Workshops that cut labels, shoe uppers, toy pieces and upholstery from roll cloth need several like parts per pass; one laser head is too slow for them. A machine builder will make and sell them a four-head CO2 laser cutter for roll cloth, with a wire mesh conveyor.

One operator changes jobs several times a shift, so the spacing between parts is set from the control, and any head can rest. Scraps and smoke must leave the bed during the job. The machine runs eight hours a day in a dry, linty room, inside a screened laser area where people wear eye protection. Chiller, air pump and extraction fan belong to the workshop. Electrics follow EN 60204-1: releasing a stop must restart nothing.

The builder has machining, sheet-metal, welding, finishing and assembly shops, and suppliers of castings, mouldings, extrusions, gears, springs and electronics.

| Need | Target or limit |
|---|---|
| Volume | 60 a year |
| Cutting field | at least 1,600 mm across, 1,000 mm along |
| One head working alone | at least 1,200 mm across |
| Spacing of neighbouring parts | from 150 mm |
| Travel speed | 700 mm/s across, 350 mm/s along; 3 m/s² |
| Cloth advance | 1 m within 10 s |
| Cloth on the bed | 250 N |
| Material thickness | up to 15 mm |
| Cloth height above floor | 750 to 920 mm |
| Size, closed | 2.9 m wide, 2.4 m deep, 1.3 m high |
| Mass | 800 kg at most; moved by hand on a level floor |
| Supply | 230 V single phase, 3 kW |
| Services | air at 1 bar by 8 mm tube; two 150 mm extraction hoses |
| Making cost | 9,000 euros at most |

## Design

**1. What moves, and how hard it must be pushed**

Four parts side by side, each up to 400 mm wide, fill the 1,600 mm field, so the heads mostly travel together. I allow 7 kg for four heads: 7 × 3 = 21 N, plus about 20 N of seal drag. The gantry with its heads is about 27 kg: 81 N, plus 40 N of drag. The mesh weighs about 32 kg. With 250 N of cloth on it and a friction of 0.4, it needs (316 + 250) × 0.4 = 226 N. These masses and drags are estimates.

**2. One laser tube per head, on a bridge behind the field**

- One large tube with beam splitters can't rest a single head without a shutter, and one failure stops everything. Four 80 W tubes can be switched separately.
- Tubes on the gantry would add 13 kg of glass and move the high-voltage leads. Tubes under the bed would need extra mirrors, down among the lint.
- So the 1,250 mm tubes lie across a bridge at the rear, where cloth passes below. The bridge takes 565 mm of depth, which the limit allows.
- Two beams leave to each side. The outer heads take light at 1,012 mm above the floor and the inner heads 46 mm higher, so the inner beams pass over the outer heads. Each beam needs three mirrors, twelve in all, in identical adjustable cells.

**3. Four heads on one belt**

- Clamping heads to a belt by hand is cheapest, but fails the need to set spacing from the control. Four separate belts need four pulley sets on the beam, which cost and room rule out.
- I use one 15 mm belt. Head 4 is clamped to it. Each other head carries a small stepper whose 24-tooth pulley crawls along the belt between two guide rollers. When those motors hold, all heads move together.
- The belt motor gives 0.4 N m at 1,600 rpm and 30 mm a turn: 2π × 0.4 / 0.03 = 84 N before losses, about 80 N after. That covers 41 N at 800 mm/s. A crawling head needs about 11 N and has 35 N.
- The guide rollers' flanges make a head 123 mm wide, so the least spacing is 130 mm. With the others parked, one head covers 1,800 − 3 × 130 = 1,410 mm.

**4. Keeping a two-metre gantry square**

- Two motors, one a side, would rack the gantry if either lost steps. One 86 mm stepper at mid-width drives both side belts through a 15 mm cross shaft.
- At 240 N a side, each half of the shaft twists enough to move its belt by about 0.16 mm (3.8 N m over 1,040 mm). With the heads near the middle both sides lag alike, because the motor sits there too.
- The 3:1 reduction gives 33.3 mm a motor turn. At 400 mm/s the drive gives 480 N against the 121 N needed.
- A welded frame is not straight enough for profile rails. Each rail lies on a seat milled into an 80 × 60 × 5 mm steel beam after welding. Peelable shims set its height, and slots set it parallel.
- The gantry beam is a 40 mm high extrusion that holds the rail and hides the belt's return run. It is shallow: four heads at mid-span bend it by 70 × 2,012³ / (48 × 70,000 × 190,000) = 0.9 mm. About 120 N of beam, rail and tray adds 5 × 120 × 2,012³ / (384 × 70,000 × 190,000) = 1.0 mm. That keeps the moving mass low, but the sag stays open (see weak spots).

**5. A mesh that neither slips nor binds**

- A plain mesh on friction rollers wanders and loses registration. Roller chains along both edges run on 25-tooth sprockets.
- The 226 N pull at a 50.7 mm pitch radius is 11.5 N m. An 86 mm stepper through a 10:1 worm reducer gives 30 N m at 150 mm/s. Its current is limited, so a stall gives 39 N m on a reducer rated at 40. This counts on a guessed 22% lost in the worm, so the limit must be set from a measured stall.
- A 7.2 mm tooth has only 0.6 mm of side play in its chain. Each sprocket therefore slides 3 mm either way on its key to find its chain, then is locked.
- A bare front sprocket would draw fingers in where the chain runs onto it. A fixed guard of 3 mm steel goes round each one, 4 mm from the chain; behind it the edge strip covers the upper run.
- The rear roller slides in slots under take-up screws.

**6. Bed, focus, scraps and smoke**

- Thirteen 3 × 30 mm slats on edge carry the mesh and let smoke through. The whole 250 N at the middle of one 750 mm span gives 250 × 750 / 4 / 450 = 104 MPa, which S235 takes.
- The nozzles adjust by 26 mm, from 3 to 29 mm above the mesh, which covers 15 mm material.
- Below both runs of the mesh, a hopper with 31° sides leads scraps into a drawer behind the middle door. Two 150 mm pipes draw smoke from it. A brush just behind the front roller cleans the mesh's lower run.

**7. A frame that rolls, then stands still**

- The frame is welded from 2.5 mm wall tube, with 80 × 120 mm rails along the sides. A casting would be stiffer, but patterns and weight don't suit 60 a year at this price.
- On a level floor 800 kg puts about 200 kg on each of the four castors, rated at 300. On two diagonal castors it would be 400 kg each, so the machine must not be rolled over uneven floors. Levelling feet lift the wheels 6 mm clear for work.

**8. Stops, cables and hoses**

- A single contactor could weld shut and keep drives and lasers live after a stop, so two feed them in series. A safety relay holds both and watches two contacts each of stop button and lid switch; the key switch feeds the relay. It starts only by the momentary start button, and only if both contactors have dropped out, so a released stop restarts nothing. Each tube's flow switch must close before that laser can fire.
- One cable chain a side serves the gantry: motor cables at the right, air and sensor cable at the left. Four more serve the heads.
- Tube leads pass through openings of their own, 71 mm from those of the other cables.

**Making, at 60 a year**

- Frame: tube sawn, drilled in jigs, welded and coated.
- Panels, floors, housings and brackets: laser-cut and folded, with no press tools.
- Gantry beam and carriages: extrusions. The beam uses about 127 m a year, and its die replaces long milling.
- Rollers: sawn tube with turned ends, welded. Keyseats are milled last, in line.
- Mirror cells, holders and bearing blocks: milled aluminium. Barrels and nozzles: turned.
- Bought: tubes, optics, mesh, chains, rails, bearings, motors, reducer, gas springs and electrics.

**Assembly**

1. Weld and coat the frame; fit grommets, feet, castors and drawer.
2. Fit rollers, mesh and conveyor drive, then the switchgear, laser supplies and sprocket guards.
3. Shim the rail beams; fit the bridge and cross shaft. The endless reduction belt goes on before the last middle bearing.
4. Build gantry and heads; thread the belts.
5. Fit tubes and mirrors; lay cables and hoses.
6. Fit housings, lid, brush, panels and doors; align each beam.

For service, the bridge lid opens to 75° on gas springs, and tubes lift out once their saddle caps, hoses and leads are off. Lenses come out with the nozzles. Hood doors open onto the gantry ends.

**Check against the brief**

- Volume: suited to 60 a year; only the extrusions need dies.
- Field: met, 1,800 × 1,100 mm. One head alone: met, 1,410 mm; no head covers the full width.
- Spacing: met, 130 mm.
- Speed: 800 and 400 mm/s by calculation. Acceleration is to be tested, since drag is estimated.
- Advance: 1 m in 6.7 s by calculation; to be tested loaded.
- Cloth load: met, 104 MPa at worst.
- Thickness: 15 mm fits under the nozzles, which rise to 29 mm; cutting through it is to be tested. Cloth height: met, 831 mm.
- Size: met, 2.57 × 2.15 × 1.16 m over key, hinges, knobs and handles.
- Mass: about 600 kg estimated; to be weighed. Moving by hand: to be tested.
- Supply: 230 V met; 3 kW not shown. Full ratings add up to 4 × 550 + 600 + 108 = 2,908 W before the power supplies' losses, and at about 90% efficiency to 2,908 / 0.9 = 3,231 W, which is too much. The controller therefore limits each laser supply to 20 of its 24 mA: (4 × 550 × 20 / 24 + 600 + 108) / 0.9 = 2,824 W. At 84% it would be 3,025 W, so the makers' efficiencies must be obtained before release, and the current limit lowered if they call for it. The whole machine's draw is to be tested when it is first run; thick material may cut more slowly.
- Services: met, 8 mm air fittings and 150 mm pipes; air flow at 1 bar to be tested.
- Scraps and smoke leaving during the job: not shown. The mesh's gaps are 6 × 23 mm, so larger scraps stay on it until the cloth advances; the buyer must say if that will do. The draught has to be worked out.
- Eight hours a day in lint: not shown. The cabinet's vents need filter mats, and its cooling through them has to be worked out.
- EN 60204-1: to be tested, once the lid switch is replaced (see weak spots). One welded contactor can't keep drives and lasers live, and it blocks the next start.
- Cost: not costed; parts and shop hours must be priced against the 9,000 euros before release. The shared belt, open-loop steppers, welded tube and folded sheet serve it.

Weak spots:

- The bed is open, so safety depends on the screened area, which doesn't keep hands from beams and gantry: that need is missed. A cover must close the field, with switches on it and on the hood doors in the stop circuit; its weight, cost and gaps for the cloth, and the seats of these switches, have to be worked out.
- Only its own spring opens the lid switch. If the plunger sticks, both contacts stay closed and the lasers can fire under the open lid. A tongue switch, whose contacts the opening lid forces apart, must replace it.
- The steppers have no encoders, so lost steps show only at homing. The acceleration tests must settle whether encoders are needed.
- Up to 1.9 mm of beam sag shifts the focus at mid-span: 12 mm wide light through the 50.8 mm lens then makes a spot of 12 × 1.9 / 50.8 = 0.45 mm. The light also shifts in its 15 mm bore, where it has 1.5 mm to spare. The extrusion must be made stiffer.

To the buyer: the model that follows doesn't yet show the cover, the switches on it and on the hood doors, the tongue switch for the lid, the filter mats or a stiffer gantry beam. All of them hold up the release.

design.py (build123d, millimetres) builds the pieces and their assembly, and ends with product, the parts list, where each made piece names the folder of its shop programs. Its other words: bodies: what moves as one, the first standing still; joins: how the copies of a body hold; joints: a tree, each at 0 in the pose drawn; stops: copies that meet at the end of a range; loops: pins that close a linkage; couples: gears, screws, belts and cables; followers: pushed along until they touch; cables: drawn only; order: each copy with the way it comes from, and how far; show: about six seconds of the product at work; slings: cloth or cord fast to two bodies; carries: the load of its use; yearly: how many are made in a year; spec: the ratings, loads, sizes and flows of such a product; drives: what moves each axis; tools: tool points with their payload. Part 1 of 6:

FILE: design.py
"""Four-head CO2 laser cutter for roll cloth, with a wire mesh conveyor."""
import math
from collections import defaultdict
from contextlib import contextmanager

from build123d import *


X, Y, Z = Vector(1, 0, 0), Vector(0, 1, 0), Vector(0, 0, 1)
SIDES = (-1, 1)
LINING, SHEET, THIN_PLATE, PLATE, HEAVY = 1, 1.5, 2, 3, 4  # steel gauges; the inside bend radius is one thickness
LONG_BEND = 3  # the inside radius on the longest panels, which are folded in a wider die
CLEAR = {3: 3.4, 4: 4.5, 5: 5.5, 6: 6.6, 8: 9, 14: 15}  # clearance holes
SPANNER = {4: 7, 5: 8, 6: 10, 8: 13, 10: 16, 14: 21, 16: 24}
CLINCH = {3: 4.2, 4: 5.4, 5: 6.4, 6: 8.7}  # holes for self-clinching nuts
RIVET_NUT, NUT_HEAD = 7, 1  # an M5 rivet nut's hole, and its head, which panels stand on
LEAD_IN, DRIVER_SLOT = 0.5, (1.6, 1.8)  # the slot's width and depth
PILOT, RIVET_HOLE, GLAND_HOLE = 3.2, 3.3, 20.5  # for 4.2 tapping screws, 3 mm rivets and M20 glands
GREY, WHITE, BLACK, ANODISED, HOSE, EARTH = "#464954 paint", "#e2e0d8 paint", "black paint", "#16161a anodised", "white plastic", "green plastic"


def grid(us, vs):
    return [(u, v) for u in us for v in vs]


def row(count, pitch, middle=0):
    return [middle + (k - (count - 1) / 2) * pitch for k in range(count)]


def square(pitch, u=0, v=0):
    return grid(row(2, pitch, u), row(2, pitch, v))


def both_sides(points):
    return [(-u, *rest) for u, *rest in reversed(points)] + list(points)


# Base cabinet: y = 0 is its front
BASE_X, BASE_DEPTH, BASE_LOW, BASE_TOP = 1048, 1900, 142, 695
TUBE, WIDE_TUBE, DEEP_TUBE, TUBE_WALL, TUBE_INSIDE_R = 40, 80, 120, 2.5, 2
BAY_X, MID_Y, SILL_TOP, RAIL_LOW = BASE_X - WIDE_TUBE, BASE_DEPTH / 2, BASE_LOW + TUBE, BASE_TOP - DEEP_TUBE
POST_X, DOOR_POST_X, FOOT_PLATE = BASE_X - WIDE_TUBE / 2, 434, 12
FOOT_YS = (TUBE / 2, BASE_DEPTH - TUBE / 2)
BEARER_YS = row(3, 710, MID_Y)
FLOOR_X, FLOOR_TOP, ROOF_Z, LAP = 1000, SILL_TOP + SHEET, RAIL_LOW + WIDE_TUBE, 12  # LAP: how far a sheet lies on a tube
CASTORS, CASTOR_PLATE, CASTOR_HOLES = grid(row(2, 1696), row(2, 1620, MID_Y)), 8, grid(row(2, 60), row(2, 80))
HOPPER_YS, WELL_X, WELL_ZS = (100, 1400), 360, (250, 300)  # the scrap drawer lies in the well
HOPPER_HALF, HOPPER_FACE = [(WELL_X, WELL_ZS[0]), (WELL_X, WELL_ZS[1]), (BAY_X, 672)], HOPPER_YS[0] - SHEET
EXHAUST_D, EXHAUSTS = 150, grid(row(2, 340), [488])
DRAWER_PLAY, DRAWER_LOW, DRAWER_LENGTH, HATCH_TOP, BAY_WALL_X = 0.5, WELL_ZS[0] + LINING, 1298, 340, 448
DRAWER_X = WELL_X - LINING - DRAWER_PLAY
HANDLE_D, HANDLE_FEET, HANDLE_RISE, HANDLE_BEND = 8, grid(row(2, 120), [0]), 40, 16
REAR_FACE, GUARD_Y, GUARD_SCREW_Z = BASE_DEPTH + NUT_HEAD, 1918, 635
PANEL_YS, PANEL_ZS = row(2, 930, MID_Y), (162, 595)
PANEL_SCREWS = grid(row(3, 400), PANEL_ZS)
REAR_SCREW_XS, FAN_AT, AIR_GLAND, MAINS_GLAND = row(4, 600), (700, 440), (-800, 440), (960, 300)

# Doors
DOOR_HEIGHT, DOOR_Z, SIDE_DOOR, MIDDLE_DOOR, SIDE_DOOR_X, DOOR_FLANGE = 387, 378.5, 510, 824, 711, 22
PIVOT_Y, PIVOT_Z, PIVOT_HOLE, DOOR_OPENS, DOOR_TOP = 10.5, 202, 4, 90, DOOR_Z + DOOR_HEIGHT / 2
STRAP, STRAP_IN, STRAP_Y, STRAP_LOW = (20, 1.2), 22, 30, 315  # a door's check strap, in from its right edge; 533 between its screws
DOORS = {"left door": (-SIDE_DOOR_X, SIDE_DOOR), "middle door": (0, MIDDLE_DOOR), "right door": (SIDE_DOOR_X, SIDE_DOOR)}
STRAP_NUTS = [(x + width / 2 - STRAP_IN, STRAP_Y) for x, width in DOORS.values()]
PIVOT_NUT, CLINCH_HOLE = (7.1, 8), 7.05  # an M5 clinch standoff
LATCH_Z, LATCH_CUT, LATCH_REACH, LATCH_GRIP = 510, (80, 20), 75, TUBE + SHEET + 0.6
DOOR_STOP = (75, DOOR_FLANGE + 0.5)  # beside the latch, and behind the door's face
VENT_Z, VENT_RINGS, VENT_SLOT, FAN_PITCH = 340, ((14, 28), (26, 50), (39, 62)), 5, 82.5  # rings: radius, angle
STRIP_X, STRIP_ZS, BRUSH_DEPTH = 986, (580, 603, 657), 14 + NUT_HEAD
STRIP_HOLES, STRIP_END_SCREW = grid(row(13, 153.5), [591]), (977, 620)
STRIP_SCREWS, BRUSH_SCREWS = STRIP_HOLES[::2], [(x, 639) for x, _ in STRIP_HOLES]
TUFT, TUFT_XS, TUFT_ZS, TUFT_LEAN, BRUSH_LIFT = (9, 8), row(153, 12), (652, 662, 690), 16, 3.5

# Side housings
IN_X, OUT_X, NOSE_Y, TAIL_Y, WALL_Y = 980, 1255, -115, 1985, 1420
SEAM_Z, NOSE_Z, TOP_Z, SLOPE_Y, RIM, LEDGE = 840, 1103, 1140, 95, 22, 30
TROUGH = [(IN_X, BASE_TOP), (1160, BASE_TOP), (OUT_X, 770), (OUT_X, SEAM_Z), (IN_X, SEAM_Z)]
HOOD = [(NOSE_Y, SEAM_Z), (NOSE_Y, NOSE_Z, 2 * SHEET), (SLOPE_Y, TOP_Z), (WALL_Y, TOP_Z), (WALL_Y, SEAM_Z)]
SLOPE = Pos((IN_X + OUT_X) / 2, (NOSE_Y + SLOPE_Y) / 2, (NOSE_Z + TOP_Z) / 2) * Rot(math.degrees(math.atan2(TOP_Z - NOSE_Z, SLOPE_Y - NOSE_Y)), 0, 0)
RIBS = (5, PLATE)  # front and rear
CHEEK_YS = (NOSE_Y + SHEET + RIBS[0], TAIL_Y - RIBS[1])
CAP_SCREWS = [(1065, 807), (1065, 753), (1020, 720)]
CORNER_COVER = [(IN_X, BASE_TOP), (1054, BASE_TOP), (1054, 701), (1076, 701), (1076, 823), (1054, 823), (1054, 838), (IN_X, 838)]
BREAKER_AT, BREAKER_WINDOW, BREAKER_NOSE, BREAKER_DEPTH, BREAKER_EARS = (1119, 759), (58, 74), (36, 45), 60, 48  # the nose is DIN 43880, two modules
BREAKER_SCREWS = grid(row(2, 68, BREAKER_AT[0]), row(2, 106, BREAKER_AT[1]))
BREAKER_EARTH = (1089, 732)
TROUGH_SCREWS = grid(row(4, 560, MID_Y), [678])
TAKE_UP_WINDOW, TAKE_UP_WINDOW_Y, TAKE_UP_SCREWS = (280, 85), 1810, grid(row(2, 304), row(2, 60))  # in the trough's bevel
OUTRIGGER_YS, LEDGE_SCREW_X = (200, 765, 1330), 1237
HOOD_DOOR, HOOD_DOOR_AT, HOOD_LATCHES = (1250, 218), (757.5, 986.5), grid(row(2, 760), [47])
HOOD_HINGES, DOOR_GAP = row(2, 900), 2.5
HOOD_HINGE_Z = HOOD_DOOR_AT[1] - (HOOD_DOOR[1] + DOOR_GAP) / 2
HOOD_SCREWS = grid((1020, 1180), [1120])
FIXED_HOLES, LEAF_HOLES, HINGE_LEAF, HINGE_HEIGHT = grid(row(2, 60), [-16]), grid(row(2, 36), [16]), 3, 6
HOOD_OPENS = 183  # two friction hinges of 3 N m hold the door's 4.6 N m at any angle
HOOD_TAB_AT, HOOD_TAB = (1019, 640), (32, 54)
STOP_AT, KEY_AT, START_AT, SWITCH_HOLE = (-50, 1030), (-50, 960), (-50, 900), 22.5
START, SELECTOR, START_TRAVEL = (22, 29.5, 11, 45), (16, 25, 6, 32), 4  # one-piece panel switches: thread, bezel, its height, depth
SELECTOR_ATS = grid(row(4, 58), [90])
KEYPAD_BODY, KEYPAD_SCREWS = (184, 112), grid(row(2, 204), row(2, 124))
NAMEPLATE, NAMEPLATE_AT, SIGN, SIGN_AT = (190, 128), (-1120, 964), (356, 128), (688, 1068)
NAMEPLATE_RIVETS, SIGN_RIVETS = grid(row(2, 174), row(2, 112)), grid(row(2, 336), [0])

# Conveyor: ISO 606 08B-1 edge chains
CHAIN_PITCH, SPROCKET_TEETH, CHAIN_LINKS, CHAIN_X, TOOTH_WIDTH = 12.7, 25, 324, 930, 7.2
CHAIN_R = CHAIN_PITCH / 2 / math.sin(math.pi / SPROCKET_TEETH)
ROLLER_SPAN = (CHAIN_LINKS - SPROCKET_TEETH) * CHAIN_PITCH / 2
ROLLER_YS, ROLLER_Z, ROLLER_D, ROLLER_X = (-55, -55 + ROLLER_SPAN), 778, 98, 918
CORE_D, CORE_WALL, PLUG_LENGTH, PLUG_FLANGE, DISC_LENGTH, COVER_STRETCH = 89, 3.5, 16, 4, 10, 0.6
STRANDS, STRAND_PITCH, STRAND, ROD_D = 153, 12, (6, 1.2), 2.4
JOURNAL_X, JOURNAL_BAR, JOURNAL_ROOT, JOURNAL_D, DRIVE_D, PLUG_X = 740, 32, 30, 25, 18, ROLLER_X - PLUG_LENGTH
SPROCKET_X = CHAIN_X - TOOTH_WIDTH / 2
SPROCKET_SHIFT = 3  # each way: a sprocket slides on its key into line with its chain before its set screw locks it
JOURNAL_SHOULDER_X = SPROCKET_X - SPROCKET_SHIFT
KEY, DRIVE_KEY, MOTOR_KEY, KEY_X = (8, 7, 20), (6, 6, 40), (5, 5, 25), 942  # DIN 6885 A: width, height, length
FLANGE_BOLTS, FLANGE_THICK, FLANGE_TILTS, TAKE_UP = 99, 14, (45, 0), 10  # UCFL205
FRONT_BOLTS, REAR_BOLTS = [[(y + u * math.cos(math.radians(tilt)), ROLLER_Z + u * math.sin(math.radians(tilt))) for u in row(2, FLANGE_BOLTS)] for y, tilt in zip(ROLLER_YS, FLANGE_TILTS)]
TAKE_UP_X, TAKE_UP_Y, LUG_BACK = 994, ROLLER_YS[1] - 65, 15  # the screw's tip
REDUCER_X, REDUCER_WIDTH, WORM_OFFSET, WORM_FLANGE, REDUCER_HOLES = 1120, 78, 40, 75, square(53)
REDUCER_FACE = REDUCER_X - REDUCER_WIDTH / 2
ARM_PIN, ARM_BUSH = (-1036, ROLLER_YS[0]), (28, 20, 10, 14)  # rim, waist, bore and height of a pair of flanged bushes
SLAT, SLAT_XS, SLAT_YS, BED_YS = (3, 30), row(13, 145), (10, 1780), row(3, 750, 900)
SLAT_LOW = ROLLER_Z + ROLLER_D / 2 - SLAT[1]
MESH_LOW = ROLLER_Z - ROLLER_D / 2 - STRAND[1]
RUNNER_XS, RUNNER_YS, RUNNER_TOP = row(5, 435), (50, 1780), 725  # under the cross rods of the lower run

# Bridge and light
DECK_TOP, WALL_LOW, LID_Y, LID_HINGE_XS = SEAM_Z + TUBE + PLATE, 865, 1501.5, row(3, 1090)
LID_OPENS, LID_ARM, LID_TAIL, LID_RIB_X, LID_POST_X, STRUT_HOLE = 75, 58, 70, 1239, 1234, 5.1
LID_BEAM_X, LID_BEAM_Y, WALL_BEAM_Y = 1215, 1528, 1470
LID_LIP_Y, LID_HANDLES = TAIL_Y + 5, grid(row(2, 600), [1125])
LID_SCREWS = [(x + u, LID_Y + v) for x in LID_HINGE_XS for u, v in LEAF_HOLES]
LID_PIVOT, STRUT_TOP, STRUT_FOOT, STRUT_SPACER = Vector(0, LID_Y, TOP_Z + HINGE_HEIGHT), (70, -25), (243, -240), 5  # (y, z) from the pivot
WALL_STEPS = [(972, WALL_LOW), (972, 985), (1078, 985), (1078, 1072), (1205, 1072), (1205, WALL_LOW)]
RISER_X, RISER_YS, RISER_BOLT_YS = 1020, (1425, 1980), (1570, 1935)
LOW_Z, HIGH_Z, LIGHT_X, LIGHT_V = 1012, 1058, 1150, -28
LASERS = [(-1, 1610, LOW_Z), (1, 1710, LOW_Z), (-1, 1810, HIGH_Z), (1, 1910, HIGH_Z)]  # side fired to, y, z
LASER_D, LASER_LENGTH, MUZZLE_X, LASER_END, ANODE_PIN = 80, 1250, 1080, (36, 25), 10
LINER, SADDLE_BORE = 4, 86  # the cap seats on its saddle and squeezes the foam by a quarter
NIPPLE, NIPPLE_Z, ELECTRODE_Z, LASER_PITCH, BARB_D, FLOW_BARB = 38, 68, 38, 100, 9, 45
SADDLE_XS, SADDLE, SADDLE_HALF, SADDLE_SCREWS, SADDLE_EAR = (170, 830), 12, 60, row(2, 105), 15
SADDLE_LIFT, SADDLE_LOCKS, SADDLE_FEET, SADDLE_SETS = 20, grid(row(2, 44), [35]), grid([28], row(2, 100)), 4  # slots give 4 each way, upward and sideways
ADJUSTERS, CELL_LIP, CELL_BACK, CELL_GAP = [(-11, -15), (-11, 15), (19, -15)], 1, 8.5, 4
ADJUSTER_D, ADJUSTER_PITCH, ADJUSTER_LENGTH, ADJUSTER_NUT, PIVOT_SEAT = 3, 0.25, 18, (9, 3), 2  # the first adjuster's ball lies in a seat, the others on flats
SPRING_D, SPRING_WIRE, SPRING_FREE, SPRING_FITTED, SPRING_SCREWS = 5, 0.6, 10, 7, grid([-2], row(2, 33))
CELL_WINDOW, RING_THREAD, LENS_THREAD, LIGHT_HOLE, LIGHT_BORE = 23, 27, 22, 17, 15  # the beam is 12 across after its longest way, 3.8 m
CELL_SEAT, STAND_SCREWS = CELL_LIP + CELL_GAP, grid((-12, 15), [16])
MANIFOLD_XS, WATER_Z, BARBS, BARB_TIP, MANIFOLD_SCREWS, FLOW_X = row(2, 140), 905, row(4, 26), 38, row(2, 96), 890
LAMP_AT, LAMP_LENGTH, LAMP_BUSH = (20, 1123), 950, 5
LAMP_SCREWS, LAMP_LEAD = grid(row(2, LAMP_LENGTH + 14, LAMP_AT[0]), [LAMP_AT[1]]), (470, LAMP_AT[1])
LOOM_WAY, LOOM_X, LOOM_Y, LOOM_Z = (134, 44), 1135, 1495, 765  # the cable ways through cheeks and deck
ROOF_WAY, RISE_X = (134, 22), 950
TUBE_WAY, TUBE_WAY_X, TUBE_WAY_Y, TUBE_WAY_Z = (54, 22), 1095, 1660, 730  # the laser tubes' leads have ways of their own

# Size 15 profile rails, belts (pitch, back, land) and steppers (side, length, bolt square, pilot, shaft, its length, flange)
RAIL_PITCH, RAIL_SEAT, RAIL_WIDTH, BLOCK_TOP, BLOCK_LENGTH, BLOCK_PITCH = 60, 9.7, 15, 28, 61.4, 26
BUFFER_D, BUFFER_LENGTH, BUFFER_Z, STOP_POST, STOP_SCREWS = 20, 15, 32, (48, 16, 45), grid((14, 42), [0])
HTD3, HTD5 = (3, 0.8, 0.38), (5, 1.17, 0.57)
X_GROOVE, Y_GROOVE = (2, 1.3), (3, 2.2)  # width and depth of a clamp's grooves for the belt's teeth
NEMA23, NEMA34 = (56.4, 56, 47.14, 38.1, 8, 21, 5), (86, 118, 69.6, 73, 14, 37, 9)
SENSOR, SENSOR_HOLES, SENSOR_SEAT, SENSOR_GAP = (30, 12, 13), grid((-10, 0), [0]), 8.5, 3


def pitch_r(belt, teeth):
    return belt[0] * teeth / math.tau


def centres(belt, length, small, large):
    """Distance between the axes of two pulleys in an endless belt."""
    r, big = pitch_r(belt, small), pitch_r(belt, large)
    rest = length - math.pi * (r + big)
    return round((rest + math.sqrt(rest**2 - 8 * (big - r) ** 2)) / 4, 1)


# Y axis
Y_BEAM, Y_BEAM_WALL, Y_BEAM_X, Y_BEAM_YS = (80, 60), 5, 1030, (-90, 1418)
Y_TOP, Y_RAIL_X, Y_BELT_X, Y_MID, Y_RAIL_LENGTH = SEAM_Z + Y_BEAM[1], 1006, 1047, 700, 1294
Y_BEAM_FACE, Y_SHOULDER = Y_BEAM_X - Y_BEAM[0] / 2, Y_RAIL_X + RAIL_WIDTH / 2
SHIM = (48, 40, 1)  # one round each bolt; its two halves are peeled to set the rail's height and roll
Y_BEAM_LOW, Y_BEAM_TOP = SEAM_Z + SHIM[2], Y_TOP + SHIM[2]
Y_RANGE, Y_BLOCK_VS = (-200, 900), (0, 74)
Y_BEAM_BOLTS, DRIVER_HOLE = grid([1024], row(4, 380, 650)), 14  # between rail and belt
EDGE_SCREWS = grid(row(4, 440, Y_MID), [858])
Y_IDLER_Y, Y_SHAFT_Y, Y_SHAFT_Z, Y_SHAFT_D, AXLE_D, DRAW_SCREWS = -50, 1480, 905, 15, 10, row(2, 52)
IDLER_WINDOW, AXLE_SEAT = (32, 56), 64
Y_TEETH, SMALL_TEETH, LARGE_TEETH = 20, 20, 60
Y_REDUCTION_X, Y_MOTOR_X, Y_MOTOR_Z = -7, 24, Y_SHAFT_Z + centres(HTD5, 450, SMALL_TEETH, LARGE_TEETH)
Y_MOTOR_SLIDE = (-4, 2)  # down to slip the belt on, up to tension it
Y_MOTOR_FEET = grid([52], row(2, 60, Y_SHAFT_Y))
STAY_SCREWS = grid(row(2, 56), (913, 1000))
PILLOW_XS, PILLOW_BOLTS, COUPLING_X, Y_SHAFT_END = (90, 994, 1075), row(2, 63), 140, 1091
PILLOW_FEET, PILLOW_FOOT, PILLOW_GRUB, COUPLING_SCREWS = both_sides(grid(PILLOW_XS, [Y_SHAFT_Y + v for v in PILLOW_BOLTS])), 7, 11.5, (-16, -7, 7, 16)
Y_SENSOR_AT = (Y_BELT_X, 1345)  # the belt clamp passes over it 10 before the buffer

# Gantry: v runs to the rear from the beam's front face
GANTRY_Y, END_LOW, END_PLATE, END_XS, END_VS = 313, Y_TOP + BLOCK_TOP, 10, (964, 1198), (-70, 140)
BEAM_X, BEAM_DEPTH, BEAM_LOW, BEAM_TOP, BEAM_FLOOR = 1060, 90, END_LOW + END_PLATE, 978, 958
BEAM_OUTLINE = [(0, BEAM_LOW), (BEAM_DEPTH, BEAM_LOW), (BEAM_DEPTH, BEAM_TOP), (67, BEAM_TOP), (67, BEAM_FLOOR), (29, BEAM_FLOOR), (29, BEAM_TOP), (0, BEAM_TOP)]
BEAM_SOLE = BEAM_LOW + 3
BEAM_VOIDS = [(3, 26, BEAM_SOLE, 975), (29, 67, BEAM_SOLE, 952), (70, 86, BEAM_SOLE, 974)]
X_RAIL_V, X_RAIL_LENGTH, X_REACH, X_BELT_V, X_SHAFT_X, X_SHAFT_Z, X_SHAFT_D, X_TEETH = 48, 1892, 900, 14.5, 1092, 968.5, 8, 30
BEAM_BOLTS = grid((975, 1045), [X_RAIL_V])
X_BELT_Z = X_SHAFT_Z + pitch_r(HTD3, X_TEETH)
X_BLOCK_VS, X_BLOCK_FEET, JACK_AT = (26, 66), grid(row(2, 36), [48]), (39, 954)
X_MOTOR_X, X_MOTOR_V, X_MOTOR_Z, X_REDUCTION_V = X_SHAFT_X + centres(HTD3, 255, SMALL_TEETH, LARGE_TEETH), 61.5, 970.5, 83.5
X_MOTOR_ANGLE, X_MOTOR_PLATE, X_MOTOR_PILOT, X_MOTOR_FEET = 63, 5, NEMA23[3] + 0.4, grid(row(2, 32, X_MOTOR_X), [108])
X_MOTOR_SLIDE = (-5, 2)  # in to slip the belt on, out to tension it
Y_CLAMP, Y_PAD, Y_JAW, Y_CLAMP_VS, Y_CLAMP_SCREWS, Y_CLAMP_TEETH = (46, 43), 6, 5, (-26, 116), grid(row(2, 35), row(2, 30)), 8  # one clamp for each belt end
Y_CLAMP_BOLTS = [(Y_BELT_X + u, middle + v) for middle in Y_CLAMP_VS for u, v in Y_CLAMP_SCREWS]
Y_BLOCK_SCREWS, SINK_D, SINK, BEARING_D, BEARING_WIDTH = [p for v in Y_BLOCK_VS for p in square(BLOCK_PITCH, Y_RAIL_X, v)], 8, 5, 22, 7
BEARING_SEAT = BEARING_D - 0.02  # N7
X_BLOCK_HOLES = square(BLOCK_PITCH, 0, X_RAIL_V)
X_SENSOR_AT, CLIP_GROOVE = (960, 78), (6, 0.75)
TRAY_X, TRAY_TOP, TRAY_V, TRAY_SCREWS = 950, 948.5, 180, grid(row(5, 450), [966])  # it stops 27 short of the bridge wall
LANES, TRUNK_V, JUNCTION_HALF, JUNCTION_HEIGHT, JUNCTION_SCREWS = (109, 139), 166, 20, 23, grid([0], (122, 156))
LINK, LINK_HOLES, HEAD_LINKS, ANCHOR_LINKS, LOOP_R = (20, 26, 14), grid((7, 23), [0]), 14, 5, 37  # cable chain: pitch, width, height
LINK_FLOOR, LINE_OFFSET = 1.5, 6.8
Y_CHAIN_X, Y_CHAIN_V, Y_ANCHOR_Y, Y_LOOP_V = 1182, 138, 880, 0

# Heads: x of the nozzle, the side that its light comes from, height of the light, height of the tip
HEADS = [(138, -1, LOW_Z, 857), (283, -1, HIGH_Z, 836), (424, 1, HIGH_Z, 849), (584, 1, LOW_Z, 838)]
LOOP_XS, ANCHOR_XS, HEAD_LANES, HEAD_GAP = (-525, -400, 775, 870), (-250, -120, 140, 230), (0, 1, 1, 0), 130
CARRIAGE_HALF, CARRIAGE_LOW, CARRIAGE_TOP, CARRIAGE_FRONT = 32, BEAM_FLOOR + BLOCK_TOP, 994, -7
HOLDER_ZS, HOLDER_HALF, HOLDER_FLANGE, HOLDER_SCREWS, THUMB_Z, THUMB_LENGTH = (943, 973), 20, 6, grid(row(2, 53), [962]), 950, 8
BLOCK_SCREWS, BARREL_ROOM = [(12, 14.5), (-12, -14.5)], 14.5
CRAWL_Z, CRAWL_TEETH, CRAWL_V, GUIDE_XS, GUIDE_D = 1034, 24, 25, row(2, 98), 22
GUIDE_Z = X_BELT_Z + HTD3[1] + GUIDE_D / 2
HEAD_SENSOR_AT, FLAG_X, FLAG_SCREWS = (47, 1020), -78, grid((54, 72), [990])
ANCHOR_TOP, ANCHOR_WIDTH, ANCHOR_SCREWS, GRIP_XS, GRIP_SCREWS = 999, 32, grid(row(2, 36), [X_BELT_V]), row(2, 95), row(2, 24, X_BELT_V)
GRIP_LENGTH, GRIP_TEETH = 23, 7
ARM_TOP, ARM_HALF, ARM_SCREWS = 1034, 15, grid(row(2, 16), [990])
BARREL_D, BARREL_ZS, LENS_Z, FOCUS_ZS, GROOVE_R = 25, (62, 127), 47, (834, 860), 11.3  # heights over the tip; FOCUS_ZS: the tip's travel
LENS_D, LENS_THICK, RING_SQUEEZED, THREAD_LOW = 20, 2, 1.25, 53
NOZZLE_D, NOZZLE_SHOULDER, AIR_Z, ELBOW_SEAT, SPOT_FACE, ELBOW_OUT, ELBOW_UP = 28, 36, 26, 12.5, 15, 17, 22
NOZZLE_BORES = [(LIGHT_BORE, 16), (8, 7), (5, 2.5), (2, 0)]  # diameter and floor

# Bought pulleys: belt, teeth, belt width, bore, hub length, set screw, radius that it bears on
PULLEYS = {
    "Y motor pulley": (HTD5, SMALL_TEETH, 15, 14, 10, 5, 9),
    "Y reduction pulley": (HTD5, LARGE_TEETH, 15, Y_SHAFT_D, 10, 6, 7.5),
    "Y pulley": (HTD5, Y_TEETH, 25, Y_SHAFT_D, 10, 6, 7.5),
    "Y idler": (HTD5, Y_TEETH, 25, 16, 0, 0, 0),
    "X motor pulley": (HTD3, SMALL_TEETH, 15, 8, 7, 4, 3.5),
    "X reduction pulley": (HTD3, LARGE_TEETH, 15, X_SHAFT_D, 0, 4, 4),
    "X pulley": (HTD3, X_TEETH, 15, X_SHAFT_D, 0, 4, 4),
    "Head pulley": (HTD3, CRAWL_TEETH, 15, 8, 0, 4, 3.5),
}

# Electrics: width, height and depth of each bought case, and its places (y, z) on the back plate
BACK_X, BACK_YS, BACK_TOP, BACK_FEET = 882, (230, 910), 570, grid([900], row(3, 300, 570))
UPPER_ROW, LOWER_ROW, DUCT_ZS, DUCT_SLOT = 462, 280, (373, 552), 15
CASES = {
    "Controller": ((170, 118, 40), [(330, UPPER_ROW)]),
    "Stepper driver": ((34, 118, 76), grid(row(6, 45, 562.5), [UPPER_ROW])),
    "Contactor": ((45, 77, 86), [(690, LOWER_ROW), (720, UPPER_ROW)]),
    "Safety relay": ((22.5, 99, 114), [(765, UPPER_ROW)]),
    "Mains filter": ((60, 90, 45), [(750, LOWER_ROW)]),
    "Terminal row": ((110, 45, 45), [(840, LOWER_ROW)]),
}
# size, y, the pitches of its fixing screws, their thread and length, and the y where its wires rise
SUPPLIES = {"Drive supply": ((225, 124, 41), 350, (150, 50), 4, 6, 480), "Logic supply": ((129, 97, 30), 565, (105, 77), 3, 4, 645)}
BOARD, BOARD_AT, BOARD_HOLES, BOARD_LIFT, BOARD_PLUGS = (110, 64, 1.6), (840, UPPER_ROW), grid(row(2, 100), row(2, 54)), 8, 22
LASER_SUPPLY, LASER_SUPPLY_ATS, FLOW_SWITCH, LID_SWITCH = (160, 230, 90), grid((760, -760, 520, -520), [1500]), (60, 30, 36), (28, 30, 30)
EAR, EARTH_AT, DUCT_YS, DUCT_SCREW_YS = 7, (880, 215), (240, 900), (300, 840)
EARTH_LUG, EARTH_TAG = 14, 16  # from a lug's root to its screw, and on to the tag's end
EARTHS = {  # each lug's root, the way that it stands, and the way that it faces
    "frame": ((905, 945, FLOOR_TOP), Z, X),
    "bridge": ((-930, LID_BEAM_Y, DECK_TOP), Z, Y),
    "lid": ((-930, LID_BEAM_Y, TOP_Z - SHEET - TUBE), -Z, Y),
    "Left hood": ((SHEET - OUT_X, 0, 900), X, Y),
    "Right hood": ((OUT_X - SHEET, 0, 900), -X, Y),
    "Left trough": ((-1110, 400, BASE_TOP + SHEET), Z, Y),
    "Right trough": ((1110, 400, BASE_TOP + SHEET), Z, Y),
}
DUCT_SCREWS, LID_SWITCH_AT = grid(DUCT_SCREW_YS, DUCT_ZS), (1060, 1106)
LID_SWITCH_SCREWS = grid(row(2, LID_SWITCH[1] + 2 * EAR, LID_SWITCH_AT[0]), [LID_SWITCH_AT[1]])


def ears(size, u=0, v=0):
    """The two fixing holes of a bought case."""
    return grid([u], row(2, size[1] + 2 * EAR, v))


CASE_SCREWS = [p for size, places in CASES.values() for at in places for p in ears(size, *at)]


def at(point, z_dir=Z, x_dir=None):
    return Plane(origin=point, z_dir=z_dir, x_dir=x_dir).location


BACK = at((BACK_X, 0, 0), X, Y)


def upright_mirror(point, behind):
    return at(point, behind, Z.cross(behind))


def fixed_mirror(side, y, z):
    return upright_mirror((side * LIGHT_X, y, z), X * side + Y)


def gantry_mirror(side, z):
    return upright_mirror((side * LIGHT_X, LIGHT_V, z), X * side - Y)


def stand_feet(mirror_place, z):
    return [(mirror_place * Pos(u, z - mirror_place.position.Z, w)).position for u, w in STAND_SCREWS]


def flow_switch_at(side, y):
    return side * FLOW_X, y - side * LASER_PITCH


def saddle_stands(side, y):
    return [at((side * x, y, DECK_TOP), Z, X * side) for x in SADDLE_XS]


def y_stops(side):
    """Where the stop posts stand, so that their buffers meet the gantry's end plate."""
    ends = zip(SIDES, Y_RANGE, END_VS)
    return [at((side * Y_BEAM_BOLTS[0][0], GANTRY_Y + travel + v + end * BUFFER_LENGTH, Y_BEAM_TOP), Z, Y * end) for end, travel, v in ends]


def take_up_window(side):
    (x, z), (out, up) = TROUGH[1:3]
    return at((side * (x + out) / 2, TAKE_UP_WINDOW_Y, (z + up) / 2), Vector(side * (up - z), 0, x - out), Y)


def in_plan(places, points):
    return [tuple((place * Pos(*point)).position)[:2] for place in places for point in points]


X_STOPS = [at((side * (X_REACH + CARRIAGE_HALF + BUFFER_LENGTH), X_RAIL_V, BEAM_FLOOR), Z, X * side) for side in SIDES]
DECK_NUTS = {
    4: [p for side, y, _ in LASERS for p in ears(FLOW_SWITCH, *flow_switch_at(side, y))],
    5: [(p.X, p.Y) for laser in LASERS for p in stand_feet(fixed_mirror(*laser), DECK_TOP)],
    6: PILLOW_FEET + Y_MOTOR_FEET + [p for side, y, _ in LASERS for p in in_plan(saddle_stands(side, y), SADDLE_FEET)],
}
BACK_NUTS = {3: [(BOARD_AT[0] + u, BOARD_AT[1] + v) for u, v in BOARD_HOLES], 4: CASE_SCREWS + DUCT_SCREWS + [EARTH_AT]}
TRAY_NUTS = [(x + math.copysign(u, x), LANES[lane]) for x, lane in zip(ANCHOR_XS, HEAD_LANES) for u, _ in LINK_HOLES] + JUNCTION_SCREWS


# Features. Each is drawn across an axis, on (y, z), (x, z) or (x, y), and runs along it from start to end.
def rect(u0, u1, v0, v1, r=0):
    return [(u0, v0, r), (u1, v0, r), (u1, v1, r), (u0, v1, r)]


def around(size, at=(0, 0), r=0):
    return rect(at[0] - size[0] / 2, at[0] + size[0] / 2, at[1] - size[1] / 2, at[1] + size[1] / 2, r)


def outline(points):
    """A polygon; a third number rounds that corner."""
    with BuildSketch() as shape:
        Polygon(*[p[:2] for p in points], align=None)
        for u, v, *radius in points:
            if any(radius):
                fillet(shape.vertices().sort_by_distance((u, v))[0], radius[0])
    return shape.sketch


def circles(d, points):
    with BuildSketch() as shape:
        with Locations(*points):
            Circle(d / 2)
    return shape.sketch


def slots(length, width, points, angle=0):
    with BuildSketch() as shape:
        with Locations(*points):
            SlotOverall(length, width, rotation=angle)
    return shape.sketch


def bars(size, points):
    with BuildSketch() as shape:
        with Locations(*points):
            Rectangle(*size)
    return shape.sketch


def hexagon(flats):
    with BuildSketch() as shape:
        RegularPolygon(flats / 2, 6, major_radius=False)
    return shape.sketch


def pad(axis, shape, start, end, mode=Mode.ADD):
    plane, along = {"X": (Plane.YZ, X), "Y": (Plane.XZ, Y), "Z": (Plane.XY, Z)}[axis]
    sketch = outline(shape) if isinstance(shape, list) else shape
    extrude(Pos(along * start) * (plane * sketch), amount=end - start, dir=along, mode=mode)


def cut(axis, shape, start, end):
    pad(axis, shape, start, end, Mode.SUBTRACT)


def boss(axis, d, points, start, end):
    pad(axis, circles(d, points), start, end)


def drill(axis, d, points, start, end):
    cut(axis, circles(d, points), start, end)


def turned(profile, mode=Mode.ADD):
    """A profile of (radius, z) revolved about z."""
    revolve(Plane.XZ * outline(profile), Axis.Z, mode=mode)


def folded(axis, line, t, start, end, r=None):
    """Sheet of thickness t on the left of a line, bent at each of its corners."""
    points = [Vector(p) for p in line]
    ways = [(b - a).normalized() for a, b in zip(points, points[1:])]
    near, far, r = [], [], r or t
    for p, before, after in zip(points, [ways[0], *ways], [*ways, ways[-1]]):
        q, turn = p + Z.cross(before + after) * (t / (1 + before.dot(after))), before.cross(after).Z
        radii = (0, 0) if abs(turn) < 1e-9 else (r + t, r) if turn > 0 else (r, r + t)
        near.append((p.X, p.Y, radii[0]))
        far.append((q.X, q.Y, radii[1]))
    pad(axis, near + far[::-1], start, end)


def box_tube(axis, size, at, start, end, wall=TUBE_WALL):
    pad(axis, around(size, at, wall + TUBE_INSIDE_R), start, end)
    cut(axis, around((size[0] - 2 * wall, size[1] - 2 * wall), at, TUBE_INSIDE_R), start, end)


def ring(outside, inside, start, end):
    turned(rect(inside / 2, outside / 2, start, end))


def plain_shaft(d, start, end, lead=LEAD_IN):
    """Ground bar, 0.02 under its nominal size, to slide into bearings and hubs."""
    r = d / 2 - 0.01
    turned([(0, start), (r - lead, start), (r, start + lead), (r, end - lead), (r - lead, end), (0, end)])


def mouths(piece, d, axis):
    """The two outer edges of a bore."""
    first, *_, last = piece.edges().filter_by(lambda edge: edge.is_closed and abs(2 * edge.radius - d) < 0.001).sort_by(axis)
    return [first, last]


def mirrored(piece):
    with BuildPart() as other:
        add(piece)
        mirror(about=Plane.YZ, mode=Mode.REPLACE)
    return other.part


CENTRE = [(0, 0)]


# Welded base frame
def make_foot_plate():
    with BuildPart() as piece:
        pad("Z", around((WIDE_TUBE, TUBE), r=4.5), 0, FOOT_PLATE)
        drill("Z", 16, CENTRE, 0, FOOT_PLATE)
    return piece.part


def make_right_front_post():
    with BuildPart() as piece:
        box_tube("Z", (WIDE_TUBE, TUBE), (POST_X, TUBE / 2), BASE_LOW + FOOT_PLATE, BASE_TOP)
        drill("X", PIVOT_HOLE, [(PIVOT_Y, PIVOT_Z)], BAY_X, POST_X)
        drill("Y", RIVET_NUT, [STRIP_END_SCREW], 0, TUBE_WALL)
    return piece.part


def make_left_front_post():
    return mirrored(make_right_front_post())


def make_rear_post():
    with BuildPart() as piece:
        box_tube("Z", (WIDE_TUBE, TUBE), (0, 0), BASE_LOW + FOOT_PLATE, BASE_TOP)
    return piece.part


def make_door_post():
    with BuildPart() as piece:
        box_tube("Z", (TUBE, TUBE), (0, TUBE / 2), SILL_TOP, RAIL_LOW)
        drill("X", PIVOT_HOLE, [(PIVOT_Y, PIVOT_Z)], -TUBE, TUBE)
    return piece.part


def make_middle_post():
    with BuildPart() as piece:
        box_tube("Z", (TUBE, TUBE), (0, 0), SILL_TOP, RAIL_LOW)
    return piece.part


def make_front_sill():
    with BuildPart() as piece:
        box_tube("X", (TUBE, TUBE), (TUBE / 2, BASE_LOW + TUBE / 2), -BAY_X, BAY_X)
    return piece.part


def make_rear_sill():
    with BuildPart() as piece:
        box_tube("X", (TUBE, TUBE), (BASE_DEPTH - TUBE / 2, BASE_LOW + TUBE / 2), -BAY_X, BAY_X)
        drill("Y", RIVET_NUT, grid(REAR_SCREW_XS, PANEL_ZS), BASE_DEPTH - TUBE_WALL, BASE_DEPTH)
    return piece.part


def make_front_rail():
    with BuildPart() as piece:
        box_tube("X", (TUBE, WIDE_TUBE), (TUBE / 2, RAIL_LOW + WIDE_TUBE / 2), -BAY_X, BAY_X)
        drill("Y", RIVET_NUT, STRIP_SCREWS, 0, TUBE_WALL)
        drill("Z", RIVET_NUT, STRAP_NUTS, RAIL_LOW, RAIL_LOW + TUBE_WALL)
    return piece.part


def make_rear_rail():
    with BuildPart() as piece:
        box_tube("X", (TUBE, WIDE_TUBE), (BASE_DEPTH - TUBE / 2, RAIL_LOW + WIDE_TUBE / 2), -BAY_X, BAY_X)
        drill("Y", RIVET_NUT, grid(REAR_SCREW_XS, (PANEL_ZS[1], GUARD_SCREW_Z)), BASE_DEPTH - TUBE_WALL, BASE_DEPTH)
    return piece.part


def make_side_sill():
    with BuildPart() as piece:
        box_tube("Y", (TUBE, TUBE), (BASE_X - TUBE / 2, BASE_LOW + TUBE / 2), TUBE, BASE_DEPTH - TUBE)
        drill("X", RIVET_NUT, [(y + u, z) for y in PANEL_YS for u, z in PANEL_SCREWS], BASE_X - TUBE_WALL, BASE_X)
    return piece.part


def make_side_rail():
    with BuildPart() as piece:
        box_tube("Y", (WIDE_TUBE, DEEP_TUBE), (POST_X, BASE_TOP - DEEP_TUBE / 2), TUBE, BASE_DEPTH - TUBE)
        drill("X", RIVET_NUT, [(y + u, z) for y in PANEL_YS for u, z in PANEL_SCREWS] + TROUGH_SCREWS, BASE_X - TUBE_WALL, BASE_X)
    return piece.part


def make_floor_bearer():
    with BuildPart() as piece:
        box_tube("X", (TUBE, TUBE), (0, BASE_LOW + TUBE / 2), TUBE - BASE_X, BASE_X - TUBE)
    return piece.part


def make_castor_plate():
    with BuildPart() as piece:
        pad("Z", around((110, 240), r=6), 0, CASTOR_PLATE)
        drill("Z", 8, CASTOR_HOLES, 0, CASTOR_PLATE)
    return piece.part


def make_cabinet_floor():
    with BuildPart() as piece:
        pad("Z", rect(-FLOOR_X, FLOOR_X, BEARER_YS[0], BEARER_YS[-1], 5), SILL_TOP, FLOOR_TOP)
        drill("Z", PILOT, BACK_FEET + [p for at in LASER_SUPPLY_ATS for p in ears(LASER_SUPPLY, *at)], SILL_TOP, FLOOR_TOP)
        drill("Z", GLAND_HOLE, [MAINS_GLAND], SILL_TOP, FLOOR_TOP)
    return piece.part


def floor_end(notch=()):  # from a sill to the first bearer
    with BuildPart() as piece:
        corner = [(BAY_X - 2, TUBE - LAP), (BAY_X - 2, TUBE + 2, 2), (FLOOR_X, TUBE + 2), (FLOOR_X, BEARER_YS[0] - 1)]
        pad("Z", both_sides([*notch, *corner]), SILL_TOP, SILL_TOP + LINING)
    return piece.part


def make_front_floor():
    return floor_end([(BAY_WALL_X + 8, HOPPER_FACE - 4, 2), (BAY_WALL_X + 8, TUBE - LAP)])


def make_rear_floor():
    return floor_end()


def make_front_roof():
    with BuildPart() as piece:
        pad("Z", rect(-BAY_X, BAY_X, TUBE - LAP, HOPPER_FACE), ROOF_Z, ROOF_Z + LINING)
    return piece.part


def make_rear_roof():  # keeps lint and smoke from the laser supplies
    with BuildPart() as piece:
        pad("Z", rect(-BAY_X, BAY_X, HOPPER_YS[1] + SHEET, BASE_DEPTH - TUBE + LAP), ROOF_Z, ROOF_Z + LINING)
        for side, (way, y) in grid(SIDES, ((ROOF_WAY, LOOM_Y), (TUBE_WAY, TUBE_WAY_Y))):
            cut("Z", around(way[::-1], (side * RISE_X, y), 10), ROOF_Z, ROOF_Z + LINING)
    return piece.part


def make_bay_wall():  # parts the scrap bay behind the middle door from the electrics
    with BuildPart() as piece:
        pad("X", rect(TUBE, HOPPER_FACE, SILL_TOP + LINING, ROOF_Z), -LINING / 2, LINING / 2)
    return piece.part


def make_hopper():  # draws the smoke down through both runs of the mesh
    with BuildPart() as piece:
        folded("Y", both_sides([*HOPPER_HALF, (BAY_X, BASE_TOP - 7)]), LINING, *HOPPER_YS)
    return piece.part


def make_hopper_front():
    with BuildPart() as piece:
        skirt = [(BAY_WALL_X + 8, SILL_TOP + LINING), (BAY_WALL_X + 8, HATCH_TOP + 15)]
        pad("Y", both_sides([*skirt, HOPPER_HALF[-1], (BAY_X, BASE_TOP)]), -SHEET, 0)
        wall, keeper = WELL_X - LINING, WELL_X - 10  # a shoulder each side keeps the drawer down
        cut("Y", both_sides([(wall, DRAWER_LOW, 1), (wall, WELL_ZS[1]), (keeper, WELL_ZS[1], 2), (keeper, HATCH_TOP, 5)]), -SHEET, 0)
    return piece.part


def make_hopper_back():
    with BuildPart() as piece:
        pad("Y", both_sides([*HOPPER_HALF, (BAY_X, BASE_TOP)]), 0, SHEET)
        drill("Y", EXHAUST_D - 2 * SHEET, EXHAUSTS, 0, SHEET)
    return piece.part


def make_scrap_hatch():  # the drawer's front
    with BuildPart() as piece:
        pad("Y", rect(-WELL_X - 8, WELL_X + 8, DRAWER_LOW - 8, HATCH_TOP + 8, 6), -SHEET, 0)
        drill("Y", CLEAR[4], shifted(HANDLE_FEET, (0, WELL_ZS[1])), -SHEET, 0)
    return piece.part


def make_scrap_drawer():
    with BuildPart() as piece:
        top, relief = WELL_ZS[1] - DRAWER_PLAY, 4
        folded("Y", both_sides([(DRAWER_X, DRAWER_LOW), (DRAWER_X, top)]), LINING, 0, DRAWER_LENGTH - relief)
        folded("X", [(0, DRAWER_LOW), (DRAWER_LENGTH, DRAWER_LOW), (DRAWER_LENGTH, top)], LINING, relief - DRAWER_X, DRAWER_X - relief)
    return piece.part


def make_return_runner():  # carries the mesh's lower run, with a ramp at each end; its legs straddle the hopper
    with BuildPart() as piece:
        (front, rear), ramp, nose = RUNNER_YS, 80, BASE_TOP + 10
        pad("X", [(front, BASE_TOP), (rear, BASE_TOP), (rear, nose, 3), (rear - ramp, RUNNER_TOP, 100), (front + ramp, RUNNER_TOP, 100), (front, nose, 3)], -PLATE / 2, PLATE / 2)
        for end, y in zip(SIDES, (HOPPER_FACE, HOPPER_YS[1] + SHEET)):
            pad("X", rect(y, y + end * 20, ROOF_Z + LINING, BASE_TOP), -PLATE / 2, PLATE / 2)
    return piece.part


def make_exhaust_spigot():  # takes a 150 mm hose
    with BuildPart() as piece:
        ring(EXHAUST_D, EXHAUST_D - 2 * SHEET, 0, 560)
    return piece.part


def make_right_cheek():
    with BuildPart() as piece:
        folded("Y", [(BASE_X, SEAM_Z), (IN_X, SEAM_Z), (IN_X, BASE_TOP), (BASE_X, BASE_TOP)], HEAVY, *CHEEK_YS)
        for y, half in zip(ROLLER_YS, (14, 14 + TAKE_UP)):  # the rollers drop in from above
            cut("X", rect(y - half, y + half, ROLLER_Z - 14, SEAM_Z + 20, 12), IN_X, BASE_X)
        drill("X", CLEAR[14], FRONT_BOLTS, IN_X, IN_X + HEAVY)
        cut("X", slots(CLEAR[14] + 2 * TAKE_UP, CLEAR[14], REAR_BOLTS), IN_X, IN_X + HEAVY)
        cut("X", around(LOOM_WAY, (LOOM_Y, LOOM_Z), 10), IN_X, IN_X + HEAVY)
        cut("X", around(TUBE_WAY, (TUBE_WAY_Y, TUBE_WAY_Z), 10), IN_X, IN_X + HEAVY)
        drill("Z", CLINCH[6], Y_BEAM_BOLTS + grid([RISER_X], RISER_BOLT_YS), SEAM_Z - HEAVY, SEAM_Z)
    return piece.part


def make_left_cheek():
    with BuildPart() as piece:
        add(mirrored(make_right_cheek()))
        drill("Z", CLINCH[6], [ARM_PIN], BASE_TOP, BASE_TOP + HEAVY)
    return piece.part


def make_take_up_lug():
    with BuildPart() as piece:
        pad("Z", rect(-10, 16, -18, 18), 0, FOOT_PLATE)
        drill("Z", 10, CENTRE, 0, FOOT_PLATE)
    return piece.part


def make_bed_bearer():
    with BuildPart() as piece:
        box_tube("X", (TUBE, TUBE), (0, SLAT_LOW - TUBE / 2), -IN_X, IN_X)
    return piece.part


def make_bed_slat():
    with BuildPart() as piece:
        pad("Y", around(SLAT, (0, SLAT_LOW + SLAT[1] / 2)), *SLAT_YS)
    return piece.part


def make_outrigger():
    with BuildPart() as piece:
        top, root, tip = SEAM_Z - SHEET, IN_X + HEAVY, OUT_X - 6
        folded("X", [(16, top), (-16, top), (-16, top - 55)], HEAVY, root, tip)
        cut("Y", rect(root - 10, BASE_X + 2, top - 14, top + 10, 3), -20, 20)  # clears the cheek's flange
        drill("Z", 4, [(LEDGE_SCREW_X, 0)], top - HEAVY, top)
    return piece.part


def make_side_chain_tray():
    with BuildPart() as piece:
        folded("Y", both_sides([(18, SEAM_Z - SHEET), (18, SEAM_Z + 12)]), SHEET, OUTRIGGER_YS[0] - 20, Y_ANCHOR_Y + 10)
        drill("Z", CLINCH[3], [(0, Y_ANCHOR_Y - u) for u, _ in LINK_HOLES], SEAM_Z - SHEET, SEAM_Z)
    return piece.part

def make_front_rib():
    with BuildPart() as piece:
        pad("Y", TROUGH, -RIBS[0] / 2, RIBS[0] / 2)
        cut("Y", around(BREAKER_WINDOW, BREAKER_AT, 3), -PLATE, PLATE)
        drill("Y", 5, CAP_SCREWS, -PLATE, PLATE)
        drill("Y", CLEAR[4], BREAKER_SCREWS, -PLATE, PLATE)
    return piece.part


def make_rear_rib():
    with BuildPart() as piece:
        pad("Y", TROUGH, -RIBS[1] / 2, RIBS[1] / 2)
    return piece.part


def make_door_stop():  # hangs from the rail behind a door's top flange
    with BuildPart() as piece:
        pad("Z", both_sides([(20, 0), (20, -18, 4)]), -PLATE, 0)
    return piece.part


def make_earth_lug():
    with BuildPart() as piece:
        pad("Z", both_sides([(28, -EARTH_LUG), (28, 5 - EARTH_LUG, 2), (8, 10, 4)]), -HEAVY, 0)
        drill("Z", 4, CENTRE, -HEAVY, 0)
    return piece.part


# Doors and panels; a door's outer face is z = 0, its flanges point to -z
def vent(at):
    with BuildSketch() as shape:
        with Locations(at):
            Circle(4)
            with GridLocations(FAN_PITCH, FAN_PITCH, 2, 2):
                Circle(CLEAR[4] / 2)
            for radius, angle in VENT_RINGS:
                with PolarLocations(0, 4):
                    SlotArc(Edge.make_circle(radius, start_angle=90 - angle / 2, end_angle=90 + angle / 2), VENT_SLOT)
    return shape.sketch


def door_tray(width, height, latches):
    relief = 4
    for axis, span, length in (("Y", width, height), ("X", height, width)):
        folded(axis, both_sides([(-span / 2, 0), (-span / 2, -DOOR_FLANGE)]), SHEET, relief - length / 2, length / 2 - relief)
    cut("Z", bars(LATCH_CUT, latches), -SHEET, 0)


def front_door(width):
    with BuildPart() as piece:
        door_tray(width, DOOR_HEIGHT, [(0, LATCH_Z - DOOR_Z)])
        cut("Z", vent((0, VENT_Z - DOOR_Z)), -SHEET, 0)
        drill("X", CLINCH_HOLE, [(PIVOT_Z - DOOR_Z, -PIVOT_Y - SHEET)], -width, width)
        drill("Y", CLINCH_HOLE, [(width / 2 - STRAP_IN, -PIVOT_Y - SHEET)], 0, DOOR_HEIGHT)
    return piece.part


def make_side_door():
    return front_door(SIDE_DOOR)


def make_middle_door():
    return front_door(MIDDLE_DOOR)


def make_door_pivot():  # M5, with a plain end that turns in the post
    with BuildPart() as piece:
        turned([(0, -14), (1.45, -14), (1.85, -13.6), (1.85, -8.65), (2.5, -8), (2.5, -1.5), (1.9, -1.5), (1.9, 0), (5, 0), (5, 8), (0, 8)])
        cut("Z", bars((12, DRIVER_SLOT[0]), CENTRE), 8 - DRIVER_SLOT[1], 8)
    return piece.part


def make_side_panel():
    with BuildPart() as piece:
        pad("Z", rect(-460, 460, PANEL_ZS[0] - 10, PANEL_ZS[1] + 10, 5), 0, SHEET)
        drill("Z", CLEAR[5], PANEL_SCREWS, 0, SHEET)
        cut("Z", vent((0, VENT_Z)), 0, SHEET)
    return piece.part


def make_rear_panel():
    with BuildPart() as piece:
        pad("Y", rect(-POST_X, POST_X, PANEL_ZS[0] - 10, PANEL_ZS[1] + 10, 5), 0, SHEET)
        drill("Y", CLEAR[5], grid(REAR_SCREW_XS, PANEL_ZS), 0, SHEET)
        drill("Y", EXHAUST_D + 3, EXHAUSTS, 0, SHEET)
        drill("Y", GLAND_HOLE, [AIR_GLAND], 0, SHEET)
        cut("Y", vent(FAN_AT), 0, SHEET)
    return piece.part


def make_nip_guard():  # keeps fingers from where the lower run meets the rear roller
    with BuildPart() as piece:
        folded("X", [(GUARD_Y, ROLLER_Z), (GUARD_Y, 660), (REAR_FACE, 660), (REAR_FACE, GUARD_SCREW_Z - 12)], SHEET, -BAY_X, BAY_X, LONG_BEND)
        drill("Y", CLEAR[5], grid(REAR_SCREW_XS, [GUARD_SCREW_Z]), REAR_FACE, GUARD_Y)
    return piece.part


def make_brush_strip():
    with BuildPart() as piece:
        low, step, top = STRIP_ZS
        folded("X", [(-NUT_HEAD, low), (-NUT_HEAD, step), (-BRUSH_DEPTH, step), (-BRUSH_DEPTH, top)], SHEET, -STRIP_X, STRIP_X, LONG_BEND)
        drill("Y", CLEAR[5], STRIP_HOLES + both_sides([STRIP_END_SCREW]), -TUBE, 0)
        cut("Y", slots(CLEAR[4] + BRUSH_LIFT, CLEAR[4], [(x, z + BRUSH_LIFT / 2) for x, z in BRUSH_SCREWS], 90), -TUBE, 0)  # the brush is raised as it wears
    return piece.part


# Side housings
def window_punch():
    with BuildPart() as piece:
        pad("Z", around(TAKE_UP_WINDOW, r=10), -PLATE, PLATE)
        boss("Z", PILOT, TAKE_UP_SCREWS, -PLATE, PLATE)
    return piece.part


def make_right_trough():
    with BuildPart() as piece:
        folded("Y", [(BASE_X + NUT_HEAD + SHEET, 668), (BASE_X + NUT_HEAD + SHEET, BASE_TOP), *TROUGH[1:4], (OUT_X - LEDGE, SEAM_Z)], SHEET, CHEEK_YS[0] + 0.5, CHEEK_YS[1] - 0.5, LONG_BEND)
        for y in (NOSE_Y, BASE_DEPTH):  # the flange ends with the frame
            cut("Y", rect(BAY_X, BASE_X + 8, RAIL_LOW, BASE_TOP + 5), y, y - NOSE_Y)
        drill("X", CLEAR[5], TROUGH_SCREWS, BASE_X, BASE_X + NUT_HEAD + SHEET)
        drill("Z", CLEAR[6], grid([LEDGE_SCREW_X], OUTRIGGER_YS), SEAM_Z - SHEET, SEAM_Z)
        with Locations(take_up_window(1)):
            add(window_punch(), mode=Mode.SUBTRACT)
    return piece.part


def make_left_trough():
    return mirrored(make_right_trough())


def make_take_up_cover():  # over the rear roller's take-up screw, bearing bolts and grease nipple
    with BuildPart() as piece:
        pad("Z", around((TAKE_UP_WINDOW[0] + 44, TAKE_UP_WINDOW[1] + 20), r=6), 0, SHEET)
        drill("Z", CLEAR[4], TAKE_UP_SCREWS, 0, SHEET)
    return piece.part


def make_plain_cap():
    with BuildPart() as piece:
        pad("Y", TROUGH, -SHEET / 2, SHEET / 2)
        drill("Y", CLEAR[5], CAP_SCREWS, -SHEET, SHEET)
    return piece.part


def make_breaker_cap():
    with BuildPart() as piece:
        add(make_plain_cap())
        cut("Y", around(BREAKER_WINDOW, BREAKER_AT, 3), -SHEET, SHEET)
        drill("Y", CLEAR[4], BREAKER_SCREWS, -SHEET, SHEET)
    return piece.part


def make_right_sprocket_guard():  # goes round the front sprocket, 3.8 from its chain, and covers the housing's corner
    with BuildPart() as piece:
        (low, top), back, faces = row(2, 120, ROLLER_Z), -2, (NOSE_Y - PLATE, NOSE_Y)
        pad("Y", [(x, z, 1) for x, z in CORNER_COVER], *faces)
        folded("X", [(back, low), (NOSE_Y, low), (NOSE_Y, top), (back, top)], PLATE, 918, IN_X - 2)  # the brush passes beside it
        pad("Y", rect(IN_X - 10, IN_X + 10, low + 4, top - 4), *faces)
        drill("Y", CLEAR[5], CAP_SCREWS, *faces)
    return piece.part


def make_left_sprocket_guard():
    return mirrored(make_right_sprocket_guard())


def make_breaker_shield():  # closes the window round the breaker's nose
    with BuildPart() as piece:
        pad("Y", around((82, 120), BREAKER_AT, 3), 0, SHEET)
        cut("Y", around([size + 0.6 for size in BREAKER_NOSE], BREAKER_AT), 0, SHEET)
        drill("Y", CLEAR[4], BREAKER_SCREWS, 0, SHEET)
    return piece.part


def make_breaker_bracket():
    with BuildPart() as piece:
        x, z = BREAKER_AT
        folded("X", [(0, z + 60), (0, z + 40), (BREAKER_DEPTH, z + 40), (BREAKER_DEPTH, z - 40), (0, z - 40), (0, z - 60)], THIN_PLATE, x - 41, x + 41)
        drill("Y", CLINCH[4], BREAKER_SCREWS + grid(row(2, BREAKER_EARS, x), [z]) + [BREAKER_EARTH], 0, BREAKER_DEPTH + THIN_PLATE)
    return piece.part


def hood_skin():
    with BuildPart() as piece:
        folded("X", [(WALL_Y, TOP_Z - LEDGE), *[p[:2] for p in reversed(HOOD[:4])]], SHEET, IN_X + SHEET, OUT_X - SHEET)
        drill("Y", CLEAR[4], HOOD_SCREWS, WALL_Y - SHEET, WALL_Y)
    return piece.part


def make_right_hood():
    with BuildPart() as piece:
        add(hood_skin())
        with Locations(SLOPE):
            Box(KEYPAD_BODY[0] + 1, KEYPAD_BODY[1] + 1, 10, mode=Mode.SUBTRACT)
            with Locations(*KEYPAD_SCREWS):
                Cylinder(CLEAR[3] / 2, 10, mode=Mode.SUBTRACT)
            with Locations(*SELECTOR_ATS):
                Cylinder(SELECTOR[0] / 2 + 0.25, 10, mode=Mode.SUBTRACT)
    return piece.part


def make_left_hood():
    with BuildPart() as piece:
        add(mirrored(hood_skin()))
        drill("Y", RIVET_HOLE, shifted(NAMEPLATE_RIVETS, NAMEPLATE_AT), NOSE_Y, NOSE_Y + SHEET)
    return piece.part


def make_hood_rim():
    with BuildPart() as piece:
        inner = [(WALL_Y, TOP_Z - RIM), (SLOPE_Y + 2, TOP_Z - RIM), (NOSE_Y + RIM, NOSE_Z - RIM + 4, 3), (NOSE_Y + RIM, SEAM_Z)]
        pad("X", HOOD[:4] + inner, -SHEET / 2, SHEET / 2)
    return piece.part


def friction_holes(leaf):
    """The hood door hinges' screws from the door's middle: those in the wall (-1) or in the door (1)."""
    return [(x + u, HOOD_HINGE_Z - HOOD_DOOR_AT[1] + leaf * TORQUE_PX / 2) for x, u in grid(HOOD_HINGES, row(2, TORQUE_PY))]


def hood_wall():
    with BuildPart() as piece:
        folded("Y", [(OUT_X - LEDGE, SEAM_Z), (OUT_X, SEAM_Z), (OUT_X, TOP_Z)], SHEET, NOSE_Y, WALL_Y)
        pad("X", HOOD, IN_X, OUT_X, Mode.INTERSECT)
        cut("X", rect(NOSE_Y, NOSE_Y + 4, SEAM_Z, SEAM_Z + 4), IN_X, OUT_X)
        drill("Z", CLEAR[5], grid([LEDGE_SCREW_X], OUTRIGGER_YS), SEAM_Z, SEAM_Z + SHEET)
        cut("X", around([size + 2 * DOOR_GAP for size in HOOD_DOOR], HOOD_DOOR_AT, 2), IN_X, OUT_X)
        drill("X", CLINCH[6], shifted(friction_holes(-1), HOOD_DOOR_AT), IN_X, OUT_X)
    return piece.part


def make_right_hood_wall():
    with BuildPart() as piece:
        add(hood_wall())
        drill("X", SWITCH_HOLE, [STOP_AT, KEY_AT, START_AT], IN_X, OUT_X)
        cut("X", around((3.2, 6), (KEY_AT[0], KEY_AT[1] + 10)), IN_X, OUT_X)  # keys the switch
    return piece.part


def make_left_hood_wall():
    return mirrored(hood_wall())
